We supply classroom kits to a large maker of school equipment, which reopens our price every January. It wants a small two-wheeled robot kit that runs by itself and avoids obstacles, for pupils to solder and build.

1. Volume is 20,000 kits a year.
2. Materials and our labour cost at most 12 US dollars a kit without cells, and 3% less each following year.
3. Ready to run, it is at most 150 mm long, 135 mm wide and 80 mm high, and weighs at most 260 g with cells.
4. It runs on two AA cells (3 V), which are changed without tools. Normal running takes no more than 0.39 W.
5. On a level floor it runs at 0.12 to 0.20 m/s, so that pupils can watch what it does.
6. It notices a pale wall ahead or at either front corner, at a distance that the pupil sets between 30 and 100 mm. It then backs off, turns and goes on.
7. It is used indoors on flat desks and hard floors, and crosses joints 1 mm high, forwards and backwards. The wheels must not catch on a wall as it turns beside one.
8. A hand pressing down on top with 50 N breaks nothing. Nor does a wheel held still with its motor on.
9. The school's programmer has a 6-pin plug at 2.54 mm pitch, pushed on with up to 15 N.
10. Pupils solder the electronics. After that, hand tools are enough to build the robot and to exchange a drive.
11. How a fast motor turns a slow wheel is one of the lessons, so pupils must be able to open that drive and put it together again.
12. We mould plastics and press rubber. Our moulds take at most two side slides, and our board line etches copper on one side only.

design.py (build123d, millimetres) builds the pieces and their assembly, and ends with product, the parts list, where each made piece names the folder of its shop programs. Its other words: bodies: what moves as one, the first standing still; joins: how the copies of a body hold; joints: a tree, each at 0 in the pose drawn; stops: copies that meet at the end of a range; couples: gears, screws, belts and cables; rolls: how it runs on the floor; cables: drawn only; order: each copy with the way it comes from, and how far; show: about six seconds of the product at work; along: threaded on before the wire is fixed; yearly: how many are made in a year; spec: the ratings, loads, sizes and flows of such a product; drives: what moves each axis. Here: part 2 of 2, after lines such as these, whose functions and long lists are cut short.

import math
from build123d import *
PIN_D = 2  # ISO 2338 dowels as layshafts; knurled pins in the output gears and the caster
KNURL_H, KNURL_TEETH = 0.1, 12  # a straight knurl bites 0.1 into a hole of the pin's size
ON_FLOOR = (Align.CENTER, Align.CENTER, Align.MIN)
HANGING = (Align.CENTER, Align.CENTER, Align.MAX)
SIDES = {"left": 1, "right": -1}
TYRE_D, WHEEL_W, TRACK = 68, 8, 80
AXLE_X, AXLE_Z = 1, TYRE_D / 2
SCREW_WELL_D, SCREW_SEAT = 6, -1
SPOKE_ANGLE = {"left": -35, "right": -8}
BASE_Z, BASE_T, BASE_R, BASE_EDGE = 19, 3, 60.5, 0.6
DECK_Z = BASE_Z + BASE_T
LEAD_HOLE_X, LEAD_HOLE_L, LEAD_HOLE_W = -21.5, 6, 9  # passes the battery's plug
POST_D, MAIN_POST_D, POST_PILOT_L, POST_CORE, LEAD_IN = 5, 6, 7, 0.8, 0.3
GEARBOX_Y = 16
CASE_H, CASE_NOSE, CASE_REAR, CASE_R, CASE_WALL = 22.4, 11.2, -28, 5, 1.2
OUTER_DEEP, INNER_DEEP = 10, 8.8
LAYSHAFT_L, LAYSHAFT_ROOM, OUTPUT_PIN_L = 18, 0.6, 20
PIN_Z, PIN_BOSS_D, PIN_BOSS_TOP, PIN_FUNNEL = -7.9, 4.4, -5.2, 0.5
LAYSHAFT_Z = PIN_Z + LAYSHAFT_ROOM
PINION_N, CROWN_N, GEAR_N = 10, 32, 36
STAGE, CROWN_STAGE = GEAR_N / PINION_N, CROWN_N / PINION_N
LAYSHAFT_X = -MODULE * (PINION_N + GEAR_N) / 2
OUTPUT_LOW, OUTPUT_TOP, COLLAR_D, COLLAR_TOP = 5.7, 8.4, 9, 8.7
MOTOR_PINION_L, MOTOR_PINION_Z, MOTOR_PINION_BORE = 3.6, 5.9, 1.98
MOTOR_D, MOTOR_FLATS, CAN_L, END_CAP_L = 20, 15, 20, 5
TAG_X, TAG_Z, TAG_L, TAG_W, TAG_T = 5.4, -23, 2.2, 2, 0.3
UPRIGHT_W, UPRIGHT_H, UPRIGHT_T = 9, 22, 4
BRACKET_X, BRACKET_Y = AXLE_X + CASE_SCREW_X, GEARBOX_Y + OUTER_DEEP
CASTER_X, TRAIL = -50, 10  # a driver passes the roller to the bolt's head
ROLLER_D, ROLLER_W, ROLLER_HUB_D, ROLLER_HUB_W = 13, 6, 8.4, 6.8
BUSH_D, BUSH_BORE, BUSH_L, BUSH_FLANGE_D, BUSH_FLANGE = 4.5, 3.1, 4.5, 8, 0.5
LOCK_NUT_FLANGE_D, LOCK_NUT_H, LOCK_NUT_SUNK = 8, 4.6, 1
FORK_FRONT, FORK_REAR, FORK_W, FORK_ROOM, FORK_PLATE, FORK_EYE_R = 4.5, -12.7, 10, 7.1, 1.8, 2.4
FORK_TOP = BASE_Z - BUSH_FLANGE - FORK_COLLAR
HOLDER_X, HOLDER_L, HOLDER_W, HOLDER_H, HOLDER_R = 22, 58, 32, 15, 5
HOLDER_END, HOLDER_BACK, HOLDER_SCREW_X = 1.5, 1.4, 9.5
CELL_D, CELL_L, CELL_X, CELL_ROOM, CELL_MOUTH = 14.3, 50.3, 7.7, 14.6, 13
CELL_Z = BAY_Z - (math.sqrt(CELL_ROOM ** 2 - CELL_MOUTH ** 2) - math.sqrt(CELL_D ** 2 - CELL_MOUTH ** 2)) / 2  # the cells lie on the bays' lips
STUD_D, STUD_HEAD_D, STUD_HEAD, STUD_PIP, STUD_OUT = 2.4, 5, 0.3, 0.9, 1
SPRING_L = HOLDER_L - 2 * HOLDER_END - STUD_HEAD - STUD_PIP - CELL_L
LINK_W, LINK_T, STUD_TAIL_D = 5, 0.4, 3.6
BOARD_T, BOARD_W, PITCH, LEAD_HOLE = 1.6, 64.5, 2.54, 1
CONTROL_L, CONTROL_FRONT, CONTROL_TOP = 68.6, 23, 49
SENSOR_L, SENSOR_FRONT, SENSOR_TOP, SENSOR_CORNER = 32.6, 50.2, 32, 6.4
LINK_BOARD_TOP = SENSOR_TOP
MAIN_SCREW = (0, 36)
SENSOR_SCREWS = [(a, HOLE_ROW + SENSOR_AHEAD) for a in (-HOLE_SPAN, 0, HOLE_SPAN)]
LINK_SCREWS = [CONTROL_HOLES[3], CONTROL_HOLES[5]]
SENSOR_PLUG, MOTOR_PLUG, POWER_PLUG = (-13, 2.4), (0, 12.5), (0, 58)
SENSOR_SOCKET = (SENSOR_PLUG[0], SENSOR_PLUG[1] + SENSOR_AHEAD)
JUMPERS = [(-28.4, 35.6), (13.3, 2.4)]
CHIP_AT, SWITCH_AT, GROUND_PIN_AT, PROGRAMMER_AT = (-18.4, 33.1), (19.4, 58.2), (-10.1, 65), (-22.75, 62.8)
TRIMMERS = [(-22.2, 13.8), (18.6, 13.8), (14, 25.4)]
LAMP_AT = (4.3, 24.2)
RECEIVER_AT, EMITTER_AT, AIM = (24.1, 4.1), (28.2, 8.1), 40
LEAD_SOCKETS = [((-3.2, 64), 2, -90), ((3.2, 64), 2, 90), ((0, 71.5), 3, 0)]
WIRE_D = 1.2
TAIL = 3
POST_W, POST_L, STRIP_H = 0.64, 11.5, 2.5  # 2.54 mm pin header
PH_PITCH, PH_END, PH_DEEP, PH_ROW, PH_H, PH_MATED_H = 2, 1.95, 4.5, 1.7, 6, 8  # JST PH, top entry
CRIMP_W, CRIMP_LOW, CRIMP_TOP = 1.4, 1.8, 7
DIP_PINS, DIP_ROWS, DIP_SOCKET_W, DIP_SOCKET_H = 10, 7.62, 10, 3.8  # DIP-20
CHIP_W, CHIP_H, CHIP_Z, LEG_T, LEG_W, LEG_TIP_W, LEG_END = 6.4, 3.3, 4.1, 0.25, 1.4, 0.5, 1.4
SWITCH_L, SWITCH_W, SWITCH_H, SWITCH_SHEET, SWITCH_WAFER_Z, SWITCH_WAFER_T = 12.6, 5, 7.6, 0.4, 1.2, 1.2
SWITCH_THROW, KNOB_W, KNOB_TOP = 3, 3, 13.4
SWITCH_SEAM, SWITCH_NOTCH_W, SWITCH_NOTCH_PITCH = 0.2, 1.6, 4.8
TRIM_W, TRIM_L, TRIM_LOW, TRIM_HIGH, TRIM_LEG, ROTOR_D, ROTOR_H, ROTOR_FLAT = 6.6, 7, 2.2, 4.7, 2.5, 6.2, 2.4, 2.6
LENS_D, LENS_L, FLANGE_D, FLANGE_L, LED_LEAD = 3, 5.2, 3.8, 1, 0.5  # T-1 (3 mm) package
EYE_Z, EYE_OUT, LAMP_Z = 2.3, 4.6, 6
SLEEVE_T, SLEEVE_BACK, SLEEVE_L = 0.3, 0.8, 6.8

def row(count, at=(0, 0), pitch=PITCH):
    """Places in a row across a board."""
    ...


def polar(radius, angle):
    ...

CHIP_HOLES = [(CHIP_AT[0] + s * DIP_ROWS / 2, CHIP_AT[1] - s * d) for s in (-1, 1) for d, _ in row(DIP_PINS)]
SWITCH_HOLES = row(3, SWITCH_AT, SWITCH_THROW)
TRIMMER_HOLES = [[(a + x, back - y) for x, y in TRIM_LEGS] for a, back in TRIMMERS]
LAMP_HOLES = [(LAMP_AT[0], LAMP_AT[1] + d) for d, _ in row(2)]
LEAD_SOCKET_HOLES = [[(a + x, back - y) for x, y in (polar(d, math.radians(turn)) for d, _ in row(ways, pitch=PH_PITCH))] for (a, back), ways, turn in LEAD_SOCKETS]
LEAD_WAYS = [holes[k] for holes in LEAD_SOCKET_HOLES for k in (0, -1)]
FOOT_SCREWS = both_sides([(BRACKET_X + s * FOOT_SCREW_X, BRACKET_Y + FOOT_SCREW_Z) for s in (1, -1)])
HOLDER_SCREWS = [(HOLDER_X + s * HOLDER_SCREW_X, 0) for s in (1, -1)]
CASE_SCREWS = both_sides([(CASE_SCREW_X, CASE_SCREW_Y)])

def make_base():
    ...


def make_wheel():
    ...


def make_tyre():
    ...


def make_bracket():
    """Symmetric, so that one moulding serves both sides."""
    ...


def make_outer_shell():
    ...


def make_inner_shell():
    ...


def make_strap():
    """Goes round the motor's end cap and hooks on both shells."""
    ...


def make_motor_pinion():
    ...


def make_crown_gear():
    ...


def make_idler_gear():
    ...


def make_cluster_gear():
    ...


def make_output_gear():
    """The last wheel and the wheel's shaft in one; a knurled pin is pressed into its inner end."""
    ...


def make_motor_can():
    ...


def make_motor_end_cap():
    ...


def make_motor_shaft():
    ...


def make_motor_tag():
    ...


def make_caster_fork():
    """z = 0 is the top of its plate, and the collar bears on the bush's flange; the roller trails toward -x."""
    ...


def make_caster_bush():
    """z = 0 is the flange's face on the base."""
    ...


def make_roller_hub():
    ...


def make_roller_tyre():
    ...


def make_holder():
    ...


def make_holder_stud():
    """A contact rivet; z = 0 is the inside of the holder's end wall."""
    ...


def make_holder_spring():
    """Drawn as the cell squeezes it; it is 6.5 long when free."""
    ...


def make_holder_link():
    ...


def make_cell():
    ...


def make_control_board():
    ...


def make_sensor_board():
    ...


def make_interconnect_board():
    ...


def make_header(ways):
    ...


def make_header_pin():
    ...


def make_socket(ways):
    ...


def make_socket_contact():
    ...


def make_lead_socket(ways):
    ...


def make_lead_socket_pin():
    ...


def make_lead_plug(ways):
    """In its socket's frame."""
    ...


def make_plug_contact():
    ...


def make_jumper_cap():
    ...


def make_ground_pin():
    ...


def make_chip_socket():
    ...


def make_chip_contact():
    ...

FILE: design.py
def make_chip():
    length, top = DIP_PINS * PITCH, CHIP_Z + CHIP_H
    with BuildPart() as chip:
        with BuildSketch(Plane.XY.offset(CHIP_Z + CHIP_H / 2)):
            Rectangle(CHIP_W, length)
        extrude(amount=CHIP_H / 2, both=True, taper=7)
        with Locations((0, length / 2, top)):
            Hole(1, depth=0.6)
        with Locations((-1.8, length / 2 - 2.5, top)):
            Hole(0.6, depth=0.15)
        with Locations((0, 3 - length / 2, top)):
            Hole(1.6, depth=0.1)
    return chip.part


def make_chip_leg():
    """For the row on +x; the origin is its hole in the board."""
    shoulder, reach = CHIP_Z + CHIP_H / 2 + LEG_T / 2, (DIP_ROWS - CHIP_W) / 2
    with BuildPart() as leg:
        with BuildSketch(Plane.XZ) as profile:
            Polygon((-reach, shoulder), (-reach, shoulder - LEG_T), (-LEG_T / 2, shoulder - LEG_T), (-LEG_T / 2, DIP_SOCKET_H),
                    (LEG_T / 2, DIP_SOCKET_H), (LEG_T / 2, shoulder), align=None)
            fillet(profile.vertices().group_by(Axis.X)[-1].sort_by(Axis.Y)[-1], 0.4)
        extrude(amount=LEG_W / 2, both=True)
        with Locations((0, 0, LEG_END)):
            Box(LEG_T, LEG_TIP_W, DIP_SOCKET_H - LEG_END, align=ON_FLOOR)
    return leg.part


def make_switch_case():
    with BuildPart() as case:
        Box(SWITCH_L, SWITCH_W, SWITCH_H, align=ON_FLOOR)
        fillet(case.edges().group_by(Axis.Z)[-1], 2 * SWITCH_SHEET)
        Box(SWITCH_L - 2 * SWITCH_SHEET, SWITCH_W - 2 * SWITCH_SHEET, SWITCH_H - SWITCH_SHEET, align=ON_FLOOR, mode=Mode.SUBTRACT)
        Box(SWITCH_L - 2 * SWITCH_SHEET, SWITCH_W, SWITCH_WAFER_Z, align=ON_FLOOR, mode=Mode.SUBTRACT)
        with Locations(row(3, pitch=SWITCH_NOTCH_PITCH)):
            Box(SWITCH_NOTCH_W, SWITCH_W, SWITCH_WAFER_Z + SWITCH_WAFER_T, align=ON_FLOOR, mode=Mode.SUBTRACT)
        # Seams where the folded sides meet the ends
        with Locations(row(2, pitch=SWITCH_L - 2 * SWITCH_SHEET - SWITCH_SEAM)):
            Box(SWITCH_SEAM, SWITCH_W, SWITCH_H - 2 * SWITCH_SHEET, align=ON_FLOOR, mode=Mode.SUBTRACT)
        Box(KNOB_W + SWITCH_THROW, KNOB_W + 0.2, SWITCH_H, align=ON_FLOOR, mode=Mode.SUBTRACT)
        with Locations(row(2, pitch=SWITCH_L - SWITCH_SHEET)):
            Box(SWITCH_SHEET, 0.8, TAIL, align=HANGING)
    return case.part


def make_switch_wafer():
    with BuildPart() as wafer:
        with Locations((0, 0, SWITCH_WAFER_Z)):
            Box(SWITCH_L - 2 * SWITCH_SHEET, SWITCH_W - 2 * SWITCH_SHEET, SWITCH_WAFER_T, align=ON_FLOOR)
            with Locations(row(2, pitch=2 * SWITCH_NOTCH_PITCH)):
                Box(SWITCH_NOTCH_W, SWITCH_W, SWITCH_WAFER_T, align=ON_FLOOR)
    return wafer.part


def make_switch_pin():
    with BuildPart() as pin:
        with Locations((0, 0, SWITCH_WAFER_Z)):
            Box(SWITCH_SHEET, 0.8, SWITCH_WAFER_Z + TAIL, align=HANGING)
    return pin.part


def make_switch_slider():
    low = SWITCH_WAFER_Z + SWITCH_WAFER_T + 0.05
    with BuildPart() as slider:
        with Locations((0, 0, low)):
            Box(SWITCH_L - SWITCH_THROW - 1, SWITCH_W - 2 * SWITCH_SHEET - 0.1, SWITCH_H - SWITCH_SHEET - low - 0.05, align=ON_FLOOR)
            Box(KNOB_W, KNOB_W, KNOB_TOP - low, align=ON_FLOOR)
        with Locations((0, 0, KNOB_TOP)), Locations(row(3, pitch=0.8)):
            Box(0.3, KNOB_W, 0.3, align=HANGING, mode=Mode.SUBTRACT)
    return slider.part


def make_trimmer_body():
    with BuildPart() as body:
        with BuildSketch(Plane.XY.offset(TRIM_LOW)) as outline:
            Rectangle(TRIM_W, TRIM_L)
            chamfer(outline.vertices().group_by(Axis.Y)[-1], 1.6)
            Circle(1.05, mode=Mode.SUBTRACT)
        extrude(amount=TRIM_HIGH - TRIM_LOW)
    return body.part


def make_trimmer_rotor():
    with BuildPart() as rotor:
        with Locations((0, 0, TRIM_HIGH)):
            Cylinder(ROTOR_D / 2, ROTOR_H, align=ON_FLOOR)
            Cylinder(1, TRIM_HIGH - TRIM_LOW + 0.05, align=HANGING)
        with Locations((0, 0, TRIM_LOW - 0.05)):
            Cylinder(1.5, 0.5, align=HANGING)
        fillet(rotor.edges().group_by(Axis.Z)[-1], 0.6)
        split(bisect_by=Plane.ZX.offset(-ROTOR_FLAT), keep=Keep.TOP)
        with Locations((0, 0, TRIM_HIGH + ROTOR_H)):
            Box(4.4, 0.9, 1.6, align=HANGING, mode=Mode.SUBTRACT)
            with Locations((0, -0.6)):
                Box(0.9, 3.4, 1.6, align=HANGING, mode=Mode.SUBTRACT)
    return rotor.part


def make_trimmer_leg():
    with BuildPart() as leg:
        Box(1.4, 0.3, TRIM_LOW, align=ON_FLOOR)
        Box(0.8, 0.3, TAIL, align=HANGING)
    return leg.part


def make_lens():
    """The package of lamp, emitters and receivers."""
    with BuildPart() as lens:
        Cylinder(LENS_D / 2, LENS_L - LENS_D / 2, align=ON_FLOOR)
        with Locations((0, 0, LENS_L - LENS_D / 2)):
            Sphere(LENS_D / 2)
        Cylinder(FLANGE_D / 2, FLANGE_L, align=ON_FLOOR)
    return lens.part


def make_lamp_lead():
    with BuildPart() as lead:
        with Locations((0, 0, LAMP_Z)):
            Box(LED_LEAD, LED_LEAD, LAMP_Z + TAIL, align=HANGING)
    return lead.part


def make_bent_lead():
    """Rises from its hole and is bent level, toward +y."""
    with BuildPart() as lead:
        with BuildLine(Plane.YZ):
            FilletPolyline((0, -TAIL), (0, EYE_Z), (EYE_OUT, EYE_Z), radius=1)
        with BuildSketch(Plane.XY.offset(-TAIL)):
            Rectangle(LED_LEAD, LED_LEAD)
        sweep()
    return lead.part


def make_sleeve():
    """Heat-shrink tube as shrunk on a lens, open at the tip."""
    bore = [(FLANGE_D / 2 - 0.1, -SLEEVE_BACK), (FLANGE_D / 2, 0), (FLANGE_D / 2, FLANGE_L), (LENS_D / 2, FLANGE_L + 1.6), (LENS_D / 2, SLEEVE_L - SLEEVE_BACK)]
    with BuildPart() as sleeve:
        with BuildSketch(Plane.XZ):
            Polygon(*[(r + SLEEVE_T, z) for r, z in bore], *bore[::-1], align=None)
        revolve(axis=Axis.Z)
    return sleeve.part


# ---------------------------------------------------------------- standard fasteners

def make_pan_screw(d, length, head_d, head_h, point, tip_d):
    with BuildPart() as screw:
        with BuildSketch(Plane.XZ):
            with BuildLine():
                Polyline((head_d * 0.3, head_h), (0, head_h), (0, -length), (tip_d / 2, -length), (d / 2, point - length), (d / 2, 0), (head_d / 2, 0), (head_d / 2, head_h * 0.45))
                TangentArc((head_d / 2, head_h * 0.45), (head_d * 0.3, head_h), tangent=(0, 1))
            make_face()
        revolve(axis=Axis.Z)
        with Locations((0, 0, head_h)):
            for turn in (0, 90):
                Box(d, d / 4, d * 0.45, rotation=(0, 0, turn), align=HANGING, mode=Mode.SUBTRACT)
    return screw.part


def make_no4_screw(length):
    return make_pan_screw(2.9, length, 5.5, 2.4, 2.3, 0.6)


def make_no2_screw(length):
    return make_pan_screw(2.2, length, 4.2, 1.8, 1.8, 0.4)


def make_holder_screw():
    with BuildPart() as screw:
        Cylinder(1.25, 10, align=HANGING)
        Cone(1.25, 2.8, 1.55, align=HANGING)
        with BuildSketch():
            RegularPolygon(0.75, 6, major_radius=False)
        extrude(amount=-1.1, mode=Mode.SUBTRACT)
    return screw.part


def make_nut(d, flats, height):
    with BuildPart() as nut:
        with BuildSketch():
            RegularPolygon(flats / 2, 6, major_radius=False)
            Circle(d / 2, mode=Mode.SUBTRACT)
        extrude(amount=height)
    return nut.part


def make_lock_nut():
    """M3, with a flange and a nylon insert."""
    with BuildPart() as nut:
        Cylinder(LOCK_NUT_FLANGE_D / 2, 0.7, align=ON_FLOOR)
        add(make_nut(3, 5.5, 3.2))
        Cylinder(2.6, LOCK_NUT_H, align=ON_FLOOR)
        fillet(nut.edges().group_by(Axis.Z)[-1], 0.5)
        Hole(1.5)
    return nut.part


def make_dowel(length):
    with BuildPart() as dowel:
        Cylinder(PIN_D / 2, length, align=ON_FLOOR)
        chamfer(dowel.edges().filter_by(GeomType.CIRCLE), 0.2)
    return dowel.part


def make_knurled_pin(low, top, knurl_from):
    """A pin from z = low to top, with a straight knurl rolled on its upper end."""
    with BuildPart() as pin:
        with Locations((0, 0, low)):
            Cylinder(PIN_D / 2, knurl_from - low, align=ON_FLOOR)
        chamfer(pin.edges().group_by(Axis.Z)[0], 0.2)
        with BuildSketch(Plane.XY.offset(knurl_from)):
            Polygon(*[polar(PIN_D / 2 + KNURL_H * (-1) ** k, math.pi * k / KNURL_TEETH) for k in range(2 * KNURL_TEETH)], align=None)
        extrude(amount=top - knurl_from)
    return pin.part


def make_output_pin():
    return make_knurled_pin(PIN_Z, PIN_Z + OUTPUT_PIN_L, OUTPUT_LOW + LEAD_IN)


def make_roller_pin():
    return make_knurled_pin(-FORK_W / 2, FORK_W / 2, FORK_ROOM / 2 + 0.1)


# ---------------------------------------------------------------- places

def meshed(angle, toward):
    """The angle of a pinion in mesh with a wheel at that angle; toward: where the pinion lies, seen from the wheel."""
    return (toward + 180 + 180 / PINION_N - (angle - toward) * STAGE) % 360


UNITS = [Location((AXLE_X, s * GEARBOX_Y, AXLE_Z), (-90 * s, 0, 0)) for s in SIDES.values()]
OUTPUT_TURN = list(SPOKE_ANGLE.values())
CLUSTER_TURN = [meshed(a, 180) for a in OUTPUT_TURN]
IDLER_TURN = [meshed(a, 0) for a in CLUSTER_TURN]
CROWN_TURN = [meshed(a, 180) for a in IDLER_TURN]
ROTOR_TURN = [(90 + 180 / PINION_N - (a - 180) * CROWN_STAGE) % 360 for a in CROWN_TURN]
MOTORS = [unit * Location(Plane((CASE_REAR, 0, 0), x_dir=(0, 1, 0), z_dir=(1, 0, 0))) for unit in UNITS]
WHEELS = [unit * Location((0, 0, TRACK / 2 - GEARBOX_Y), (0, 0, a)) for unit, a in zip(UNITS, OUTPUT_TURN)]
BRACKETS = [Location((BRACKET_X, s * BRACKET_Y, DECK_Z), (0, 0, 90 + 90 * s)) * Rot(90, 0, 0) for s in SIDES.values()]
ROLLER = Location((CASTER_X - TRAIL, 0, ROLLER_D / 2), (90, 0, 0))
HOLDER = Location((HOLDER_X, 0, BASE_Z))
# Each cell's frame has z from its minus end to its plus end, and the origin on the inside of the end wall
CELLS = [HOLDER * Location((-s * CELL_X, s * (HOLDER_L / 2 - HOLDER_END), CELL_Z), (90 * s, 0, 0)) for s in (1, -1)]
FAR_END = Location((0, 0, HOLDER_L - 2 * HOLDER_END), (180, 0, 0))
CONTROL = Location((CONTROL_FRONT, 0, CONTROL_TOP - BOARD_T), (0, 0, -90))
SENSOR = Location((SENSOR_FRONT, 0, SENSOR_TOP - BOARD_T), (0, 0, -90))
LINK = Location((CONTROL_FRONT, 0, LINK_BOARD_TOP - BOARD_T), (0, 0, -90))


def on(board, at, z=0, turn=0):
    return board * Location((at[0], -at[1], BOARD_T + z), (0, 0, turn))


RECEIVERS, EMITTERS = ([on(SENSOR, (s * at[0], at[1]), turn=-s * AIM) for s in (-1, 1)] for at in (RECEIVER_AT, EMITTER_AT))
EYE = Location((0, EYE_OUT, EYE_Z), (-90, 0, 0))
LEAD_PLACES = [on(LINK, at, turn=turn) for at, _, turn in LEAD_SOCKETS]
STACKING = row(7, SENSOR_PLUG) + row(4, MOTOR_PLUG) + row(2, POWER_PLUG)

if __name__ == "__main__":
    wheel, tyre, bracket = make_wheel(), make_tyre(), make_bracket()
    outer_shell, inner_shell, strap = make_outer_shell(), make_inner_shell(), make_strap()
    pinion, crown, idler, cluster, output = make_motor_pinion(), make_crown_gear(), make_idler_gear(), make_cluster_gear(), make_output_gear()
    can, end_cap, shaft, tag = make_motor_can(), make_motor_end_cap(), make_motor_shaft(), make_motor_tag()
    layshaft, output_pin, case_screw, board_screw = make_dowel(LAYSHAFT_L), make_output_pin(), make_no2_screw(19), make_no2_screw(6.5)
    short_screw, holder_screw = make_no4_screw(9.5), make_holder_screw()
    holder_nut = make_nut(2.5, 5, 2)
    stud, spring, cell = make_holder_stud(), make_holder_spring(), make_cell()
    two_way, header_pin, cap = make_header(2), make_header_pin(), make_jumper_cap()
    contact, lead_socket, lead_pin, motor_plug, plug_contact = make_socket_contact(), make_lead_socket(2), make_lead_socket_pin(), make_lead_plug(2), make_plug_contact()
    chip_contact, chip_leg, switch_pin = make_chip_contact(), make_chip_leg(), make_switch_pin()
    trimmer, rotor, trimmer_leg = make_trimmer_body(), make_trimmer_rotor(), make_trimmer_leg()
    lens, lamp_lead, bent_lead, sleeve = make_lens(), make_lamp_lead(), make_bent_lead(), make_sleeve()
    assembly = Compound(children=[
        Location((0, 0, BASE_Z)) * make_base(),  # Base-1
        *[place * wheel for place in WHEELS],  # Wheel
        *[place * tyre for place in WHEELS],  # Tyre
        *[place * Pos(0, 0, SCREW_SEAT) * short_screw for place in WHEELS],  # Wheel screw
        *[place * bracket for place in BRACKETS],  # Motor bracket
        *[Location((x, y, BASE_Z), (180, 0, 0)) * short_screw for x, y in FOOT_SCREWS],  # Bracket screw
        *[unit * outer_shell for unit in UNITS],  # Outer gearbox shell
        *[unit * inner_shell for unit in UNITS],  # Inner gearbox shell
        *[unit * Pos(x, y, OUTER_DEEP + UPRIGHT_T) * case_screw for unit in UNITS for x, y in CASE_SCREWS],  # Case screw
        *[unit * strap for unit in UNITS],  # Motor strap
        *[unit * Pos(LAYSHAFT_X, 0, LAYSHAFT_Z) * layshaft for unit in UNITS],  # Layshaft
        *[unit * output_pin for unit in UNITS],  # Output pin
        *[unit * Rot(0, 0, a) * output for unit, a in zip(UNITS, OUTPUT_TURN)],  # Output gear
        *[unit * Location((LAYSHAFT_X, 0, 0), (0, 0, a)) * cluster for unit, a in zip(UNITS, CLUSTER_TURN)],  # Cluster gear
        *[unit * Rot(0, 0, a) * idler for unit, a in zip(UNITS, IDLER_TURN)],  # Idler gear
        *[unit * Location((LAYSHAFT_X, 0, 0), (0, 0, a)) * crown for unit, a in zip(UNITS, CROWN_TURN)],  # Crown gear
        *[place * Location((0, 0, MOTOR_PINION_Z), (0, 0, a)) * pinion for place, a in zip(MOTORS, ROTOR_TURN)],  # Motor pinion
        *[place * can for place in MOTORS],  # Motor can
        *[place * end_cap for place in MOTORS],  # Motor end cap
        *[place * shaft for place in MOTORS],  # Motor shaft
        *[place * Pos(s * TAG_X, MOTOR_FLATS / 2, TAG_Z) * tag for place in MOTORS for s in (1, -1)],  # Motor tag
        Location((CASTER_X, 0, FORK_TOP)) * make_caster_fork(),  # Caster fork-1
        ROLLER * make_roller_hub(),  # Roller hub-1
        ROLLER * make_roller_tyre(),  # Roller tyre-1
        ROLLER * make_roller_pin(),  # Roller pin-1
        Location((CASTER_X, 0, BASE_Z)) * make_caster_bush(),  # Caster bush-1
        Location((CASTER_X, 0, BASE_Z - BUSH_L), (180, 0, 0)) * make_pan_screw(3, 12, 5.6, 2.4, 0.35, 2.3),  # Caster bolt-1
        Location((CASTER_X, 0, DECK_Z - LOCK_NUT_SUNK)) * make_lock_nut(),  # Caster nut-1
        HOLDER * make_holder(),  # Battery holder-1
        *[place * end * stud for place in CELLS for end in (Location(), FAR_END)],  # Holder stud
        *[place * Pos(0, 0, STUD_HEAD) * spring for place in CELLS],  # Holder spring
        HOLDER * Location((0, HOLDER_L / 2, CELL_Z), (-90, 0, 0)) * make_holder_link(),  # Holder link-1
        *[Location((x, y, BASE_Z - HOLDER_BACK), (180, 0, 0)) * holder_screw for x, y in HOLDER_SCREWS],  # Holder screw
        *[Pos(x, y, DECK_Z) * holder_nut for x, y in HOLDER_SCREWS],  # Holder nut
        *[place * Pos(0, 0, STUD_HEAD + SPRING_L) * cell for place in CELLS],  # Cell
        LINK * make_interconnect_board(),  # Interconnect board-1
        on(LINK, MOTOR_PLUG) * make_socket(4),  # Motor socket-1
        on(LINK, POWER_PLUG) * make_socket(2),  # Power socket-1
        *[on(LINK, at) * contact for at in STACKING[7:]],  # Socket contact
        *[place * lead_socket for place in LEAD_PLACES[:2]],  # Motor lead socket
        LEAD_PLACES[2] * make_lead_socket(3),  # Battery lead socket-1
        *[on(LINK, at) * lead_pin for holes in LEAD_SOCKET_HOLES for at in holes],  # Lead socket pin
        *[place * motor_plug for place in LEAD_PLACES[:2]],  # Motor plug
        LEAD_PLACES[2] * make_lead_plug(3),  # Battery plug-1
        *[on(LINK, at) * plug_contact for at in LEAD_WAYS],  # Plug contact
        SENSOR * make_sensor_board(),  # Sensor board-1
        *[on(board, at) * board_screw for board, holes in ((SENSOR, SENSOR_SCREWS), (LINK, LINK_SCREWS)) for at in holes],  # Board screw
        on(SENSOR, SENSOR_SOCKET) * make_socket(7),  # Sensor socket-1
        *[on(SENSOR, at) * contact for at in row(7, SENSOR_SOCKET)],  # Socket contact
        *[on(SENSOR, at) * trimmer for at in TRIMMERS],  # Trimmer
        *[on(SENSOR, at) * rotor for at in TRIMMERS],  # Trimmer rotor
        *[on(SENSOR, at) * trimmer_leg for holes in TRIMMER_HOLES for at in holes],  # Trimmer leg
        on(SENSOR, LAMP_AT, LAMP_Z) * lens,  # Lamp-1
        *[on(SENSOR, at) * lamp_lead for at in LAMP_HOLES],  # Lamp lead
        *[place * EYE * lens for place in EMITTERS],  # Emitter
        *[place * Pos(at) * bent_lead for place in EMITTERS for at in row(2)],  # Emitter lead
        *[place * EYE * lens for place in RECEIVERS],  # Phototransistor
        *[place * Pos(at) * bent_lead for place in RECEIVERS for at in row(2)],  # Phototransistor lead
        *[place * EYE * sleeve for place in EMITTERS + RECEIVERS],  # Sleeve
        CONTROL * make_control_board(),  # Control board-1
        on(CONTROL, MAIN_SCREW) * make_no4_screw(19),  # Long screw-1
        on(CONTROL, SENSOR_PLUG) * make_header(7),  # Sensor header-1
        on(CONTROL, MOTOR_PLUG) * make_header(4),  # Motor header-1
        *[on(CONTROL, at) * two_way for at in (POWER_PLUG, *JUMPERS)],  # Two-pin header
        *[on(CONTROL, at, STRIP_H) * header_pin for at in STACKING],  # Header pin
        *[on(CONTROL, at, POST_L - TAIL) * header_pin for jumper in JUMPERS for at in row(2, jumper)],  # Header pin
        *[on(CONTROL, at, STRIP_H) * cap for at in JUMPERS],  # Jumper cap
        on(CONTROL, GROUND_PIN_AT) * make_ground_pin(),  # Ground pin-1
        on(CONTROL, CHIP_AT) * make_chip_socket(),  # Chip socket-1
        *[on(CONTROL, at) * chip_contact for at in CHIP_HOLES],  # Chip contact
        on(CONTROL, CHIP_AT) * make_chip(),  # Microcontroller-1
        *[on(CONTROL, at, turn=180 * (at[0] < CHIP_AT[0])) * chip_leg for at in CHIP_HOLES],  # Chip leg
        on(CONTROL, SWITCH_AT) * make_switch_case(),  # Power switch-1
        on(CONTROL, SWITCH_AT) * make_switch_wafer(),  # Switch wafer-1
        *[on(CONTROL, at) * switch_pin for at in SWITCH_HOLES],  # Switch pin
        on(CONTROL, SWITCH_AT) * Pos(-SWITCH_THROW / 2, 0, 0) * make_switch_slider(),  # Switch slider-1
    ])


# ---------------------------------------------------------------- product

def copies(name, first, last=None):
    return [f"{name}-{k}" for k in range(first, (last or first) + 1)]


def made(folder, material, finish, **more):
    return {"folder": folder, "material": material, "finish": finish, **more}


def bought(name, finish, material, grams, **more):
    return {"bought": name, "finish": finish, "material": material, "grams": grams, **more}


def point(place, x=0, y=0, z=0):
    return list((place * Pos(x, y, z)).position)


YELLOW, IVORY, WHITE, BLACK = "#f5b400 plastic", "#e9e4d8 plastic", "white plastic", "black plastic"
MOTOR, CELL_HOLDER = "DC motor 130 size with knurled shaft, 3 V 7000 rpm, 0.4 A stalled", "battery holder 2 x AA"
HEADER, SOCKET = "pin header strip 2.54, 1 A", "raised socket strip 2.54, 1 A"
LEAD_SOCKET, LEAD_PLUG = "JST PH top-entry socket 2.0, 2 A", "JST PH plug 2.0 with crimp contacts, 2 A"
CHIP, CHIP_SOCKET, SWITCH = "microcontroller ATtiny2313V-10PU DIP-20, 1.8 to 5.5 V", "IC socket DIP-20", "slide switch SPDT 1 A"
TRIMMER, LAMP, EMITTER, RECEIVER = "trimmer potentiometer 10k RM065", "red LED 3 mm", "infrared LED 3 mm 940 nm", "phototransistor 3 mm"

PIECES = {
    "Base": made("base", "ABS", "#b0162c plastic"),
    "Wheel": made("wheel", "ABS", YELLOW),
    "Tyre": made("tyre", "rubber NR", "black rubber"),
    "Motor bracket": made("motor_bracket", "ABS", YELLOW),
    "Outer gearbox shell": made("outer_shell", "ABS", IVORY),
    "Inner gearbox shell": made("inner_shell", "ABS", IVORY),
    "Motor strap": made("motor_strap", "TPU", "clear", flexible=True),
    "Motor pinion": made("motor_pinion", "acetal (POM)", WHITE),
    "Crown gear": made("crown_gear", "PA6", WHITE),
    "Idler gear": made("idler_gear", "acetal (POM)", WHITE),
    "Cluster gear": made("cluster_gear", "PA6", WHITE),
    "Output gear": made("output_gear", "acetal (POM)", "#dd6f78 plastic"),
    "Caster fork": made("caster_fork", "ABS", "light grey plastic"),
    "Roller hub": made("roller_hub", "acetal (POM)", WHITE),
    "Roller tyre": made("roller_tyre", "rubber NR", "black rubber"),
    "Control board": made("control_board", "FR4", "#3f9a48 plastic"),
    "Sensor board": made("sensor_board", "FR4", "#3f9a48 plastic"),
    "Interconnect board": made("interconnect_board", "FR4", "#3f9a48 plastic"),
    "Wheel screw": {"bought": "TAPPING 2.9x9.5"},
    "Bracket screw": {"bought": "TAPPING 2.9x9.5"},
    "Long screw": {"bought": "TAPPING 2.9x19"},
    "Case screw": {"bought": "TAPPING 2.2x19"},
    "Board screw": {"bought": "TAPPING 2.2x6.5"},
    "Caster bolt": {"bought": "ISO7045 M3x12"},
    "Caster bush": bought("flanged steel bush 3.1 x 4.5 x 4.5, flange 8", "zinc steel", "steel", 0.4),
    "Caster nut": bought("flanged nylon-insert lock nut M3", "zinc steel", "steel", 0.7,
                         threads=[{"male": False, "d": 3, "pitch": 0.5, "from": [0, 0, 0], "to": [0, 0, LOCK_NUT_H]}]),
    "Holder screw": {"bought": "ISO10642 M2.5x10", "finish": "zinc steel"},
    "Holder nut": {"bought": "ISO4032 M2.5"},
    "Layshaft": {"bought": "ISO2338 2x18"},
    "Output pin": bought("hardened pin 2 x 20, one end knurled", "steel", "steel", 0.5),
    "Roller pin": bought("hardened pin 2 x 10, one end knurled", "steel", "steel", 0.25),
    "Cell": {"bought": "CELL AA", "grams": 23},
    "Motor can": bought(MOTOR, "zinc steel", "steel", 15.2),
    "Motor end cap": bought(MOTOR, WHITE, "PA6", 1.2),
    "Motor shaft": bought(MOTOR, "steel", "steel", 0.8),
    "Motor tag": bought(MOTOR, "brass", "brass", 0.01),
    "Battery holder": bought(CELL_HOLDER, BLACK, "PP", 6),
    "Holder stud": bought(CELL_HOLDER, "nickel", "brass", 0.15),
    "Holder spring": bought(CELL_HOLDER, "nickel", "spring steel", 0.06),
    "Holder link": bought(CELL_HOLDER, "nickel", "brass", 0.2),
    "Motor socket": bought(SOCKET, BLACK, "PBT", 0.4),
    "Power socket": bought(SOCKET, BLACK, "PBT", 0.2),
    "Sensor socket": bought(SOCKET, BLACK, "PBT", 0.7),
    "Socket contact": bought(SOCKET, "tin", "phosphor bronze", 0.04),
    "Motor lead socket": bought(LEAD_SOCKET, IVORY, "PA6", 0.08),
    "Battery lead socket": bought(LEAD_SOCKET, IVORY, "PA6", 0.1),
    "Lead socket pin": bought(LEAD_SOCKET, "tin", "brass", 0.02),
    "Motor plug": bought(LEAD_PLUG, WHITE, "PA6", 0.08),
    "Battery plug": bought(LEAD_PLUG, WHITE, "PA6", 0.11),
    "Plug contact": bought(LEAD_PLUG, "tin", "phosphor bronze", 0.03),
    "Sensor header": bought(HEADER, BLACK, "PBT", 0.14),
    "Motor header": bought(HEADER, BLACK, "PBT", 0.08),
    "Two-pin header": bought(HEADER, BLACK, "PBT", 0.04),
    "Header pin": bought(HEADER, "brass", "brass", 0.04),
    "Jumper cap": bought("jumper shunt 2.54", BLACK, "PBT", 0.12),
    "Ground pin": bought("solder pin 1 mm", "brass", "brass", 0.05),
    "Chip socket": bought(CHIP_SOCKET, BLACK, "PBT", 0.7),
    "Chip contact": bought(CHIP_SOCKET, "tin", "phosphor bronze", 0.02),
    "Microcontroller": bought(CHIP, "#2e2b30 plastic", "epoxy", 1.1),
    "Chip leg": bought(CHIP, "tin", "copper", 0.01),
    "Power switch": bought(SWITCH, "nickel", "steel", 0.8),
    "Switch wafer": bought(SWITCH, "#8a4a22 plastic", "bakelite", 0.1),
    "Switch pin": bought(SWITCH, "tin", "brass", 0.01),
    "Switch slider": bought(SWITCH, BLACK, "PA6", 0.2),
    "Trimmer": bought(TRIMMER, "#1f66c4 plastic", "PBT", 0.2),
    "Trimmer rotor": bought(TRIMMER, WHITE, "PA6", 0.08),
    "Trimmer leg": bought(TRIMMER, "tin", "steel", 0.012),
    "Lamp": bought(LAMP, "#d01020 plastic", "epoxy", 0.05),
    "Lamp lead": bought(LAMP, "tin", "steel", 0.02),
    "Emitter": bought(EMITTER, "clear", "epoxy", 0.05),
    "Emitter lead": bought(EMITTER, "tin", "steel", 0.02),
    "Phototransistor": bought(RECEIVER, "#14101c plastic", "epoxy", 0.05),
    "Phototransistor lead": bought(RECEIVER, "tin", "steel", 0.02),
    "Sleeve": bought("heat-shrink tube 4 x 7", "black rubber", "polyolefin", 0.03, flexible=True),
}

BODIES = {"chassis": ["Base-1"], "caster": ["Caster fork-1", "Roller pin-1"], "roller": ["Roller hub-1", "Roller tyre-1"], "switch": ["Switch slider-1"]}
JOINTS = [
    {"name": "caster swivel", "type": "hinge", "on": "chassis", "moves": "caster", "at": [CASTER_X, 0, FORK_TOP], "axis": [0, 0, 1]},
    {"name": "caster roller", "type": "hinge", "on": "caster", "moves": "roller", "at": point(ROLLER), "axis": [0, 1, 0]},
    {"name": "power switch", "type": "slide", "on": "chassis", "moves": "switch", "at": point(on(CONTROL, SWITCH_AT, SWITCH_H)), "axis": [0, -1, 0],
     "range": [0, SWITCH_THROW], "holds_by": ["Switch slider-1", "Power switch-1"]},
]

JOINS = [["Roller pin-1", "Caster fork-1", "press"],
         ["Roller tyre-1", "Roller hub-1", "press"],  # all three tyres are stretched on
         *[[c, "Battery holder-1", "snap"] for c in copies("Cell", 1, 2)],
         ["Holder spring-1", "Holder stud-1", "press"], ["Holder spring-2", "Holder stud-3", "press"],  # riveted by the holder's maker
         *[[c, "Interconnect board-1", "solder"] for c in copies("Socket contact", 1, 6) + copies("Lead socket pin", 1, 7)],
         *[[c, "Sensor board-1", "solder"] for c in copies("Socket contact", 7, 13) + copies("Trimmer leg", 1, 9) + copies("Lamp lead", 1, 2)
           + copies("Emitter lead", 1, 4) + copies("Phototransistor lead", 1, 4)],
         *[[c, "Control board-1", "solder"] for c in copies("Header pin", 1, 17) + copies("Chip contact", 1, 20) + copies("Switch pin", 1, 3)
           + ["Power switch-1", "Ground pin-1"]],
         *[[pin, strip, "press"] for strip, first, last in (("Sensor header-1", 1, 7), ("Motor header-1", 8, 11), ("Two-pin header-1", 12, 13))
           for pin in copies("Header pin", first, last)],
         # The leads' plugs, the chip and the jumper caps are plugged into spring contacts and pull off again
         *[[contact, f"Lead socket pin-{k}", "press"] for contact, k in zip(copies("Plug contact", 1, 6), (1, 2, 3, 4, 5, 7))],
         *[[leg, contact, "press"] for leg, contact in zip(copies("Chip leg", 1, 20), copies("Chip contact", 1, 20))],
         *[[f"Jumper cap-{k}", pin, "press"] for k in (1, 2) for pin in copies("Header pin", 12 + 2 * k, 13 + 2 * k)],
         # The sleeves are shrunk on with heat
         *[[sleeve, eye, "crimp"] for sleeve, eye in zip(copies("Sleeve", 1, 4), copies("Emitter", 1, 2) + copies("Phototransistor", 1, 2))]]
COUPLES, DRIVES, DRIVE_UNITS, CABLES = [], [], [], []
UP, DOWN = [0, 0, 1], [0, 0, -1]

for k, (name, at) in enumerate(zip(("left sensitivity", "right sensitivity", "emitter brightness"), TRIMMERS), 1):
    BODIES[name + " rotor"] = [f"Trimmer rotor-{k}"]
    JOINTS.append({"name": name, "type": "hinge", "on": "chassis", "moves": name + " rotor", "at": point(on(SENSOR, at, TRIM_HIGH)), "axis": UP,
                   "range": [-105, 105], "holds_by": [f"Trimmer rotor-{k}", f"Trimmer-{k}"]})

for k, (side, s) in enumerate(SIDES.items(), 1):
    out, inward, unit = [0, s, 0], [0, -s, 0], UNITS[k - 1]
    train = [("wheel", 0, [f"Wheel-{k}", f"Tyre-{k}", f"Wheel screw-{k}", f"Output pin-{k}", f"Output gear-{k}"]),
             ("cluster gear", LAYSHAFT_X, [f"Cluster gear-{k}"]), ("idler gear", 0, [f"Idler gear-{k}"]),
             ("crown gear", LAYSHAFT_X, [f"Crown gear-{k}"]), ("motor", CASE_REAR, [f"Motor shaft-{k}", f"Motor pinion-{k}"])]
    for name, x, members in train:
        BODIES[f"{side} {name}"] = members
        JOINTS.append({"name": f"{side} {name}", "type": "hinge", "on": "chassis", "moves": f"{side} {name}", "at": point(unit, x),
                       "axis": [1, 0, 0] if name == "motor" else [0, 1, 0]})
    for (slow, _, slow_parts), (fast, _, fast_parts) in zip(train, train[1:]):
        COUPLES.append({"follows": f"{side} {fast}", "drive": f"{side} {slow}", "ratio": -s * CROWN_STAGE if fast == "motor" else -STAGE,
                        "between": [fast_parts[-1], slow_parts[-1]]})
    # Behind its bridge the motor gives 1.25 mN m stalled and 6750 rpm free, through 149 to 1 at 60%
    DRIVES.append({"joint": f"{side} wheel", "by": [f"Motor can-{k}", f"Motor shaft-{k}"], "rated": 0.04, "peak": 0.11, "speed": 270, "brake": False})
    JOINS += [[f"Tyre-{k}", f"Wheel-{k}", "press"], [f"Output pin-{k}", f"Output gear-{k}", "press"], [f"Motor pinion-{k}", f"Motor shaft-{k}", "press"],
              [f"Layshaft-{k}", f"Outer gearbox shell-{k}", "press"],
              [f"Motor strap-{k}", f"Outer gearbox shell-{k}", "snap"], [f"Motor strap-{k}", f"Inner gearbox shell-{k}", "snap"]]
    DRIVE_UNITS += [
        {"group": f"{side} motor with pinion", "steps": [
            {"put": [f"Motor can-{k}", f"Motor end cap-{k}", f"Motor shaft-{k}", *copies("Motor tag", 2 * k - 1, 2 * k)]},
            {"put": [f"Motor pinion-{k}"], "from": [1, 0, 0], "travel": 10}]},
        {"group": f"{side} wheel with tyre", "steps": [{"put": [f"Wheel-{k}"]}, {"put": [f"Tyre-{k}"], "from": out, "travel": 15}]},
        {"group": f"{side} output gear with pin", "steps": [{"put": [f"Output gear-{k}"]}, {"put": [f"Output pin-{k}"], "from": inward, "travel": 10}]},
        # The gearbox is stacked in its outer shell, so that both pins stand before a gear goes on them
        {"group": f"{side} drive", "steps": [
            {"put": [f"Outer gearbox shell-{k}"]},
            *[{"put": parts, "from": inward, "travel": 35} for parts in (
                [f"Layshaft-{k}"], [f"@{side} output gear with pin"], [f"Cluster gear-{k}"], [f"Idler gear-{k}"],
                [f"@{side} motor with pinion"], [f"Crown gear-{k}"], [f"Inner gearbox shell-{k}"])],
            {"put": [f"Motor strap-{k}"], "from": [-1, 0, 0], "travel": 30},
            *[{"put": parts, "from": out, "travel": 30} for parts in (
                [f"Motor bracket-{k}"], copies("Case screw", 2 * k - 1, 2 * k), [f"@{side} wheel with tyre"], [f"Wheel screw-{k}"])]]}]

# Supply: two alkaline AA cells, 3 V, 0.13 A running and 0.8 A with both motors stalled, by the two battery leads and their 3-way plug,
#   a resettable fuse on the interconnect board and the 2-pin header to the slide switch, which is the only stop. The fuse holds 0.35 A
#   (both wheels spinning against a wall take 0.3) and trips at 0.75: a program that sets both inputs of a bridge high draws over 0.8.
# Motor rail, 3 V: bridge Q1 to Q4 drives the left motor and bridge Q5 to Q8 the right one, 0.36 A each at most, by the 4-pin header,
#   the interconnect board, and a 2-way plug with a red and a black lead each. Pins 15 and 12 high run both wheels forward,
#   pins 16 and 13 backward. A start of both motors pulls the rail down to 2.4 V.
# There are no brakes, encoders or fans.
def into_plug(way):
    return [(point(on(LINK, way, z)), DOWN) for z in (PH_MATED_H, CRIMP_TOP)]


def lead(colour, *way):
    return {"d": WIRE_D, "finish": colour + " plastic", "through": [["chassis", list(at), list(heading)] for at, heading in way]}


TAG_END, TAG_OUT = AXLE_X + CASE_REAR + TAG_Z - TAG_W / 2, GEARBOX_Y + (MOTOR_FLATS + TAG_L) / 2
RED = "#a81428"
for s, rear_way, front_way, colours in ((1, LEAD_WAYS[1], LEAD_WAYS[0], ("black", RED)), (-1, LEAD_WAYS[2], LEAD_WAYS[3], (RED, "black"))):
    CABLES += [lead(colours[0], ((TAG_END, s * TAG_OUT, AXLE_Z + TAG_X), (-1, 0, -0.2)), ((-57.2, s * 17.5, 36), (0.1, -s, -0.1)),
                    ((-53.8, s * 7.6, 39.4), (0.8, -s * 0.7, 0.8)), ((-46.2, s * 3.9, 44), (1, -s * 0.25, 0)), *into_plug(rear_way)),
               lead(colours[1], ((TAG_END, s * TAG_OUT, AXLE_Z - TAG_X), (-1, 0, 0)), ((-57.5, s * 18, 29), (-0.1, -s, 0.1)),
                    ((-58, s * 6.5, 36), (0.1, -s * 0.4, 1)), ((-53.5, s * 4.6, 43.4), (1, -s * 0.1, 0.6)), ((-45.6, s * 3.6, 45.6), (1, -s * 0.1, 0)),
                    *into_plug(front_way))]


def aft(s, way):
    """A battery lead from the hole in the base: along the deck on one side of the post and the caster's nut, and up round the board's tail."""
    return [((LEAD_HOLE_X + 1, s * 2.6, BASE_Z + 1), UP), ((-26.5, s * 4.4, 26), (-1, s * 0.2, 0)), ((-40, s * 5.2, 23.8), (-1, 0, 0)),
            ((-49.5, s * 5.2, 24), (-1, 0, 0.1)), ((-56.1, s * 2.6, 32), (0, -s * 0.2, 1)), ((-56.1, s * 2, 40), UP), ((-52.3, s * 2, 43.8), (1, 0, 0)), *into_plug(way)]


STUD_Y, STUD_Z = -HOLDER_L / 2 - STUD_OUT + 0.2, BASE_Z + CELL_Z
CABLES += [lead(RED, ((HOLDER_X - CELL_X - STUD_TAIL_D / 2, STUD_Y, STUD_Z), (-1, -0.2, -0.1)), ((1, -32.3, 8), (-1, -0.2, -0.2)), ((-14, -34.2, 6.3), (-1, 0, 0)),
                ((-26, -26, 8), (-0.4, 1, 0.15)), ((-23.5, -10, 12), (0.3, 1, 0.35)), *aft(-1, LEAD_WAYS[5])),
           lead("black", ((HOLDER_X + CELL_X - STUD_TAIL_D / 2, STUD_Y, STUD_Z), (-1, -0.1, 0.4)), ((HOLDER_X - CELL_X, -30.4, 13.6), (-1, -0.1, 0)), ((0, -32, 10.3), (-1, -0.15, -0.2)),
                ((-14, -33.4, 8.6), (-1, 0, 0)), ((-23, -24, 9.5), (-0.2, 1, 0)), ((-21, -7, 10), (0.1, 1, 0.15)), *aft(1, LEAD_WAYS[4]))]


def from_above(*units, travel=20):
    return [{"put": unit, "from": UP, "travel": travel} for unit in units]


def from_below(*units, travel=30):
    return [{"put": unit, "from": DOWN, "travel": travel} for unit in units]


EYES = [[f"{name}-{k}", *copies(name + " lead", 2 * k - 1, 2 * k)] for name in ("Emitter", "Phototransistor") for k in (1, 2)]
AIMS = [[*polar(1, math.radians(s * AIM)), 0] for s in (1, -1, 1, -1)]
ORDER = [
    *DRIVE_UNITS,
    {"group": "roller", "steps": [{"put": ["Roller hub-1"]}, {"put": ["Roller tyre-1"], "from": [0, 1, 0], "travel": 10}]},
    # The roller's pin goes in plain end first, so that its knurl meets only its own cheek
    {"group": "caster", "steps": [{"put": ["Caster fork-1"]}, *from_below(["@roller"]), {"put": ["Roller pin-1"], "from": [0, -1, 0], "travel": 15},
                                  *from_above(["Caster bush-1"]), *from_below(["Caster bolt-1"])]},
    {"group": "interconnect", "steps": [{"put": ["Interconnect board-1"]}, *from_above(
        *[[f"Motor lead socket-{k}", *copies("Lead socket pin", 2 * k - 1, 2 * k)] for k in (1, 2)], ["Battery lead socket-1", *copies("Lead socket pin", 5, 7)],
        ["Motor socket-1", *copies("Socket contact", 1, 4)], ["Power socket-1", *copies("Socket contact", 5, 6)])]},
    {"group": "sensors", "steps": [{"put": ["Sensor board-1"]}, *from_above(
        *[[f"Trimmer-{k}", f"Trimmer rotor-{k}", *copies("Trimmer leg", 3 * k - 2, 3 * k)] for k in (1, 2, 3)],
        ["Lamp-1", *copies("Lamp lead", 1, 2)], *EYES, ["Sensor socket-1", *copies("Socket contact", 7, 13)]),
        *[{"put": [sleeve], "from": aim, "travel": 12} for sleeve, aim in zip(copies("Sleeve", 1, 4), AIMS)]]},
    {"group": "controller", "steps": [{"put": ["Control board-1"]}, *from_above(
        ["Ground pin-1"], ["Chip socket-1", *copies("Chip contact", 1, 20)], ["Sensor header-1", *copies("Header pin", 1, 7)],
        ["Motor header-1", *copies("Header pin", 8, 11)], *[[f"Two-pin header-{k}", *copies("Header pin", 10 + 2 * k, 11 + 2 * k)] for k in (1, 2, 3)],
        ["Power switch-1", "Switch wafer-1", "Switch slider-1", *copies("Switch pin", 1, 3)],
        ["Microcontroller-1", *copies("Chip leg", 1, 20)], copies("Jumper cap", 1, 2), travel=25)]},
    {"put": ["Base-1"]},
    *from_below(["@caster"]), *from_above(["Caster nut-1"]),
    # The holder and the motors come with leads and plugs; the holder's plug is passed up through the base and laid aft
    *from_below(["Battery holder-1", "Holder link-1", *copies("Holder stud", 1, 4), *copies("Holder spring", 1, 2)], copies("Holder screw", 1, 2)),
    # A hub is longer than its slot's play: each drive goes in, and comes out, with its wheel on and the control board unplugged
    *from_above(copies("Holder nut", 1, 2), ["@left drive"], ["@right drive"], travel=70),
    *from_below(copies("Bracket screw", 1, 4)),
    *from_above(["@interconnect"], copies("Board screw", 4, 5), travel=45),
    *from_above(*[[plug, *copies("Plug contact", 2 * k - 1, 2 * k)] for k, plug in enumerate(("Motor plug-1", "Motor plug-2", "Battery plug-1"), 1)]),
    *from_above(["@sensors"], copies("Board screw", 1, 3), ["@controller"], ["Long screw-1"], travel=45),
    *from_below(copies("Cell", 1, 2)),
]

product = {
    "name": "Two-wheeled obstacle-avoiding robot kit",
    "yearly": 20000,
    "pieces": PIECES,
    "bodies": BODIES,
    "joins": JOINS,
    "joints": JOINTS,
    "couples": COUPLES,
    "drives": DRIVES,
    "stops": [{"joint": "power switch", "at": at, "between": ["Switch slider-1", "Power switch-1"]} for at in (0, SWITCH_THROW)],
    "rolls": {"along": [1, 0, 0], "wheels": [["left wheel", "Tyre-1"], ["right wheel", "Tyre-2"], ["caster roller", "Roller tyre-1"]]},
    "cables": CABLES,
    "order": ORDER,
    "show": [{"move": {"left sensitivity": 60, "right sensitivity": 60}, "seconds": 0.5}, {"light": True, "seconds": 0.2},
             {"move": {"roll": 220}, "seconds": 2.2}, {"move": {"roll": 110, "caster swivel": 180}, "seconds": 1.1},
             {"move": {"roll": 300, "caster swivel": 0}, "seconds": 1.9}, {"move": {"power switch": SWITCH_THROW}, "seconds": 0.3}],
    "spec": {"grams": 235, "volts": 3, "watts": 0.39,
             # A hand that presses the robot down, the programmer's plug pushed on, and a wheel held still against its motor
             "loads": [{"on": "Control board-1", "newtons": 50, "way": DOWN, "at": point(on(CONTROL, MAIN_SCREW))},
                       {"on": "Control board-1", "newtons": 15, "way": DOWN, "at": point(on(CONTROL, PROGRAMMER_AT))},
                       *[{"joint": drive["joint"], "newton_metres": drive["peak"]} for drive in DRIVES]]},
}
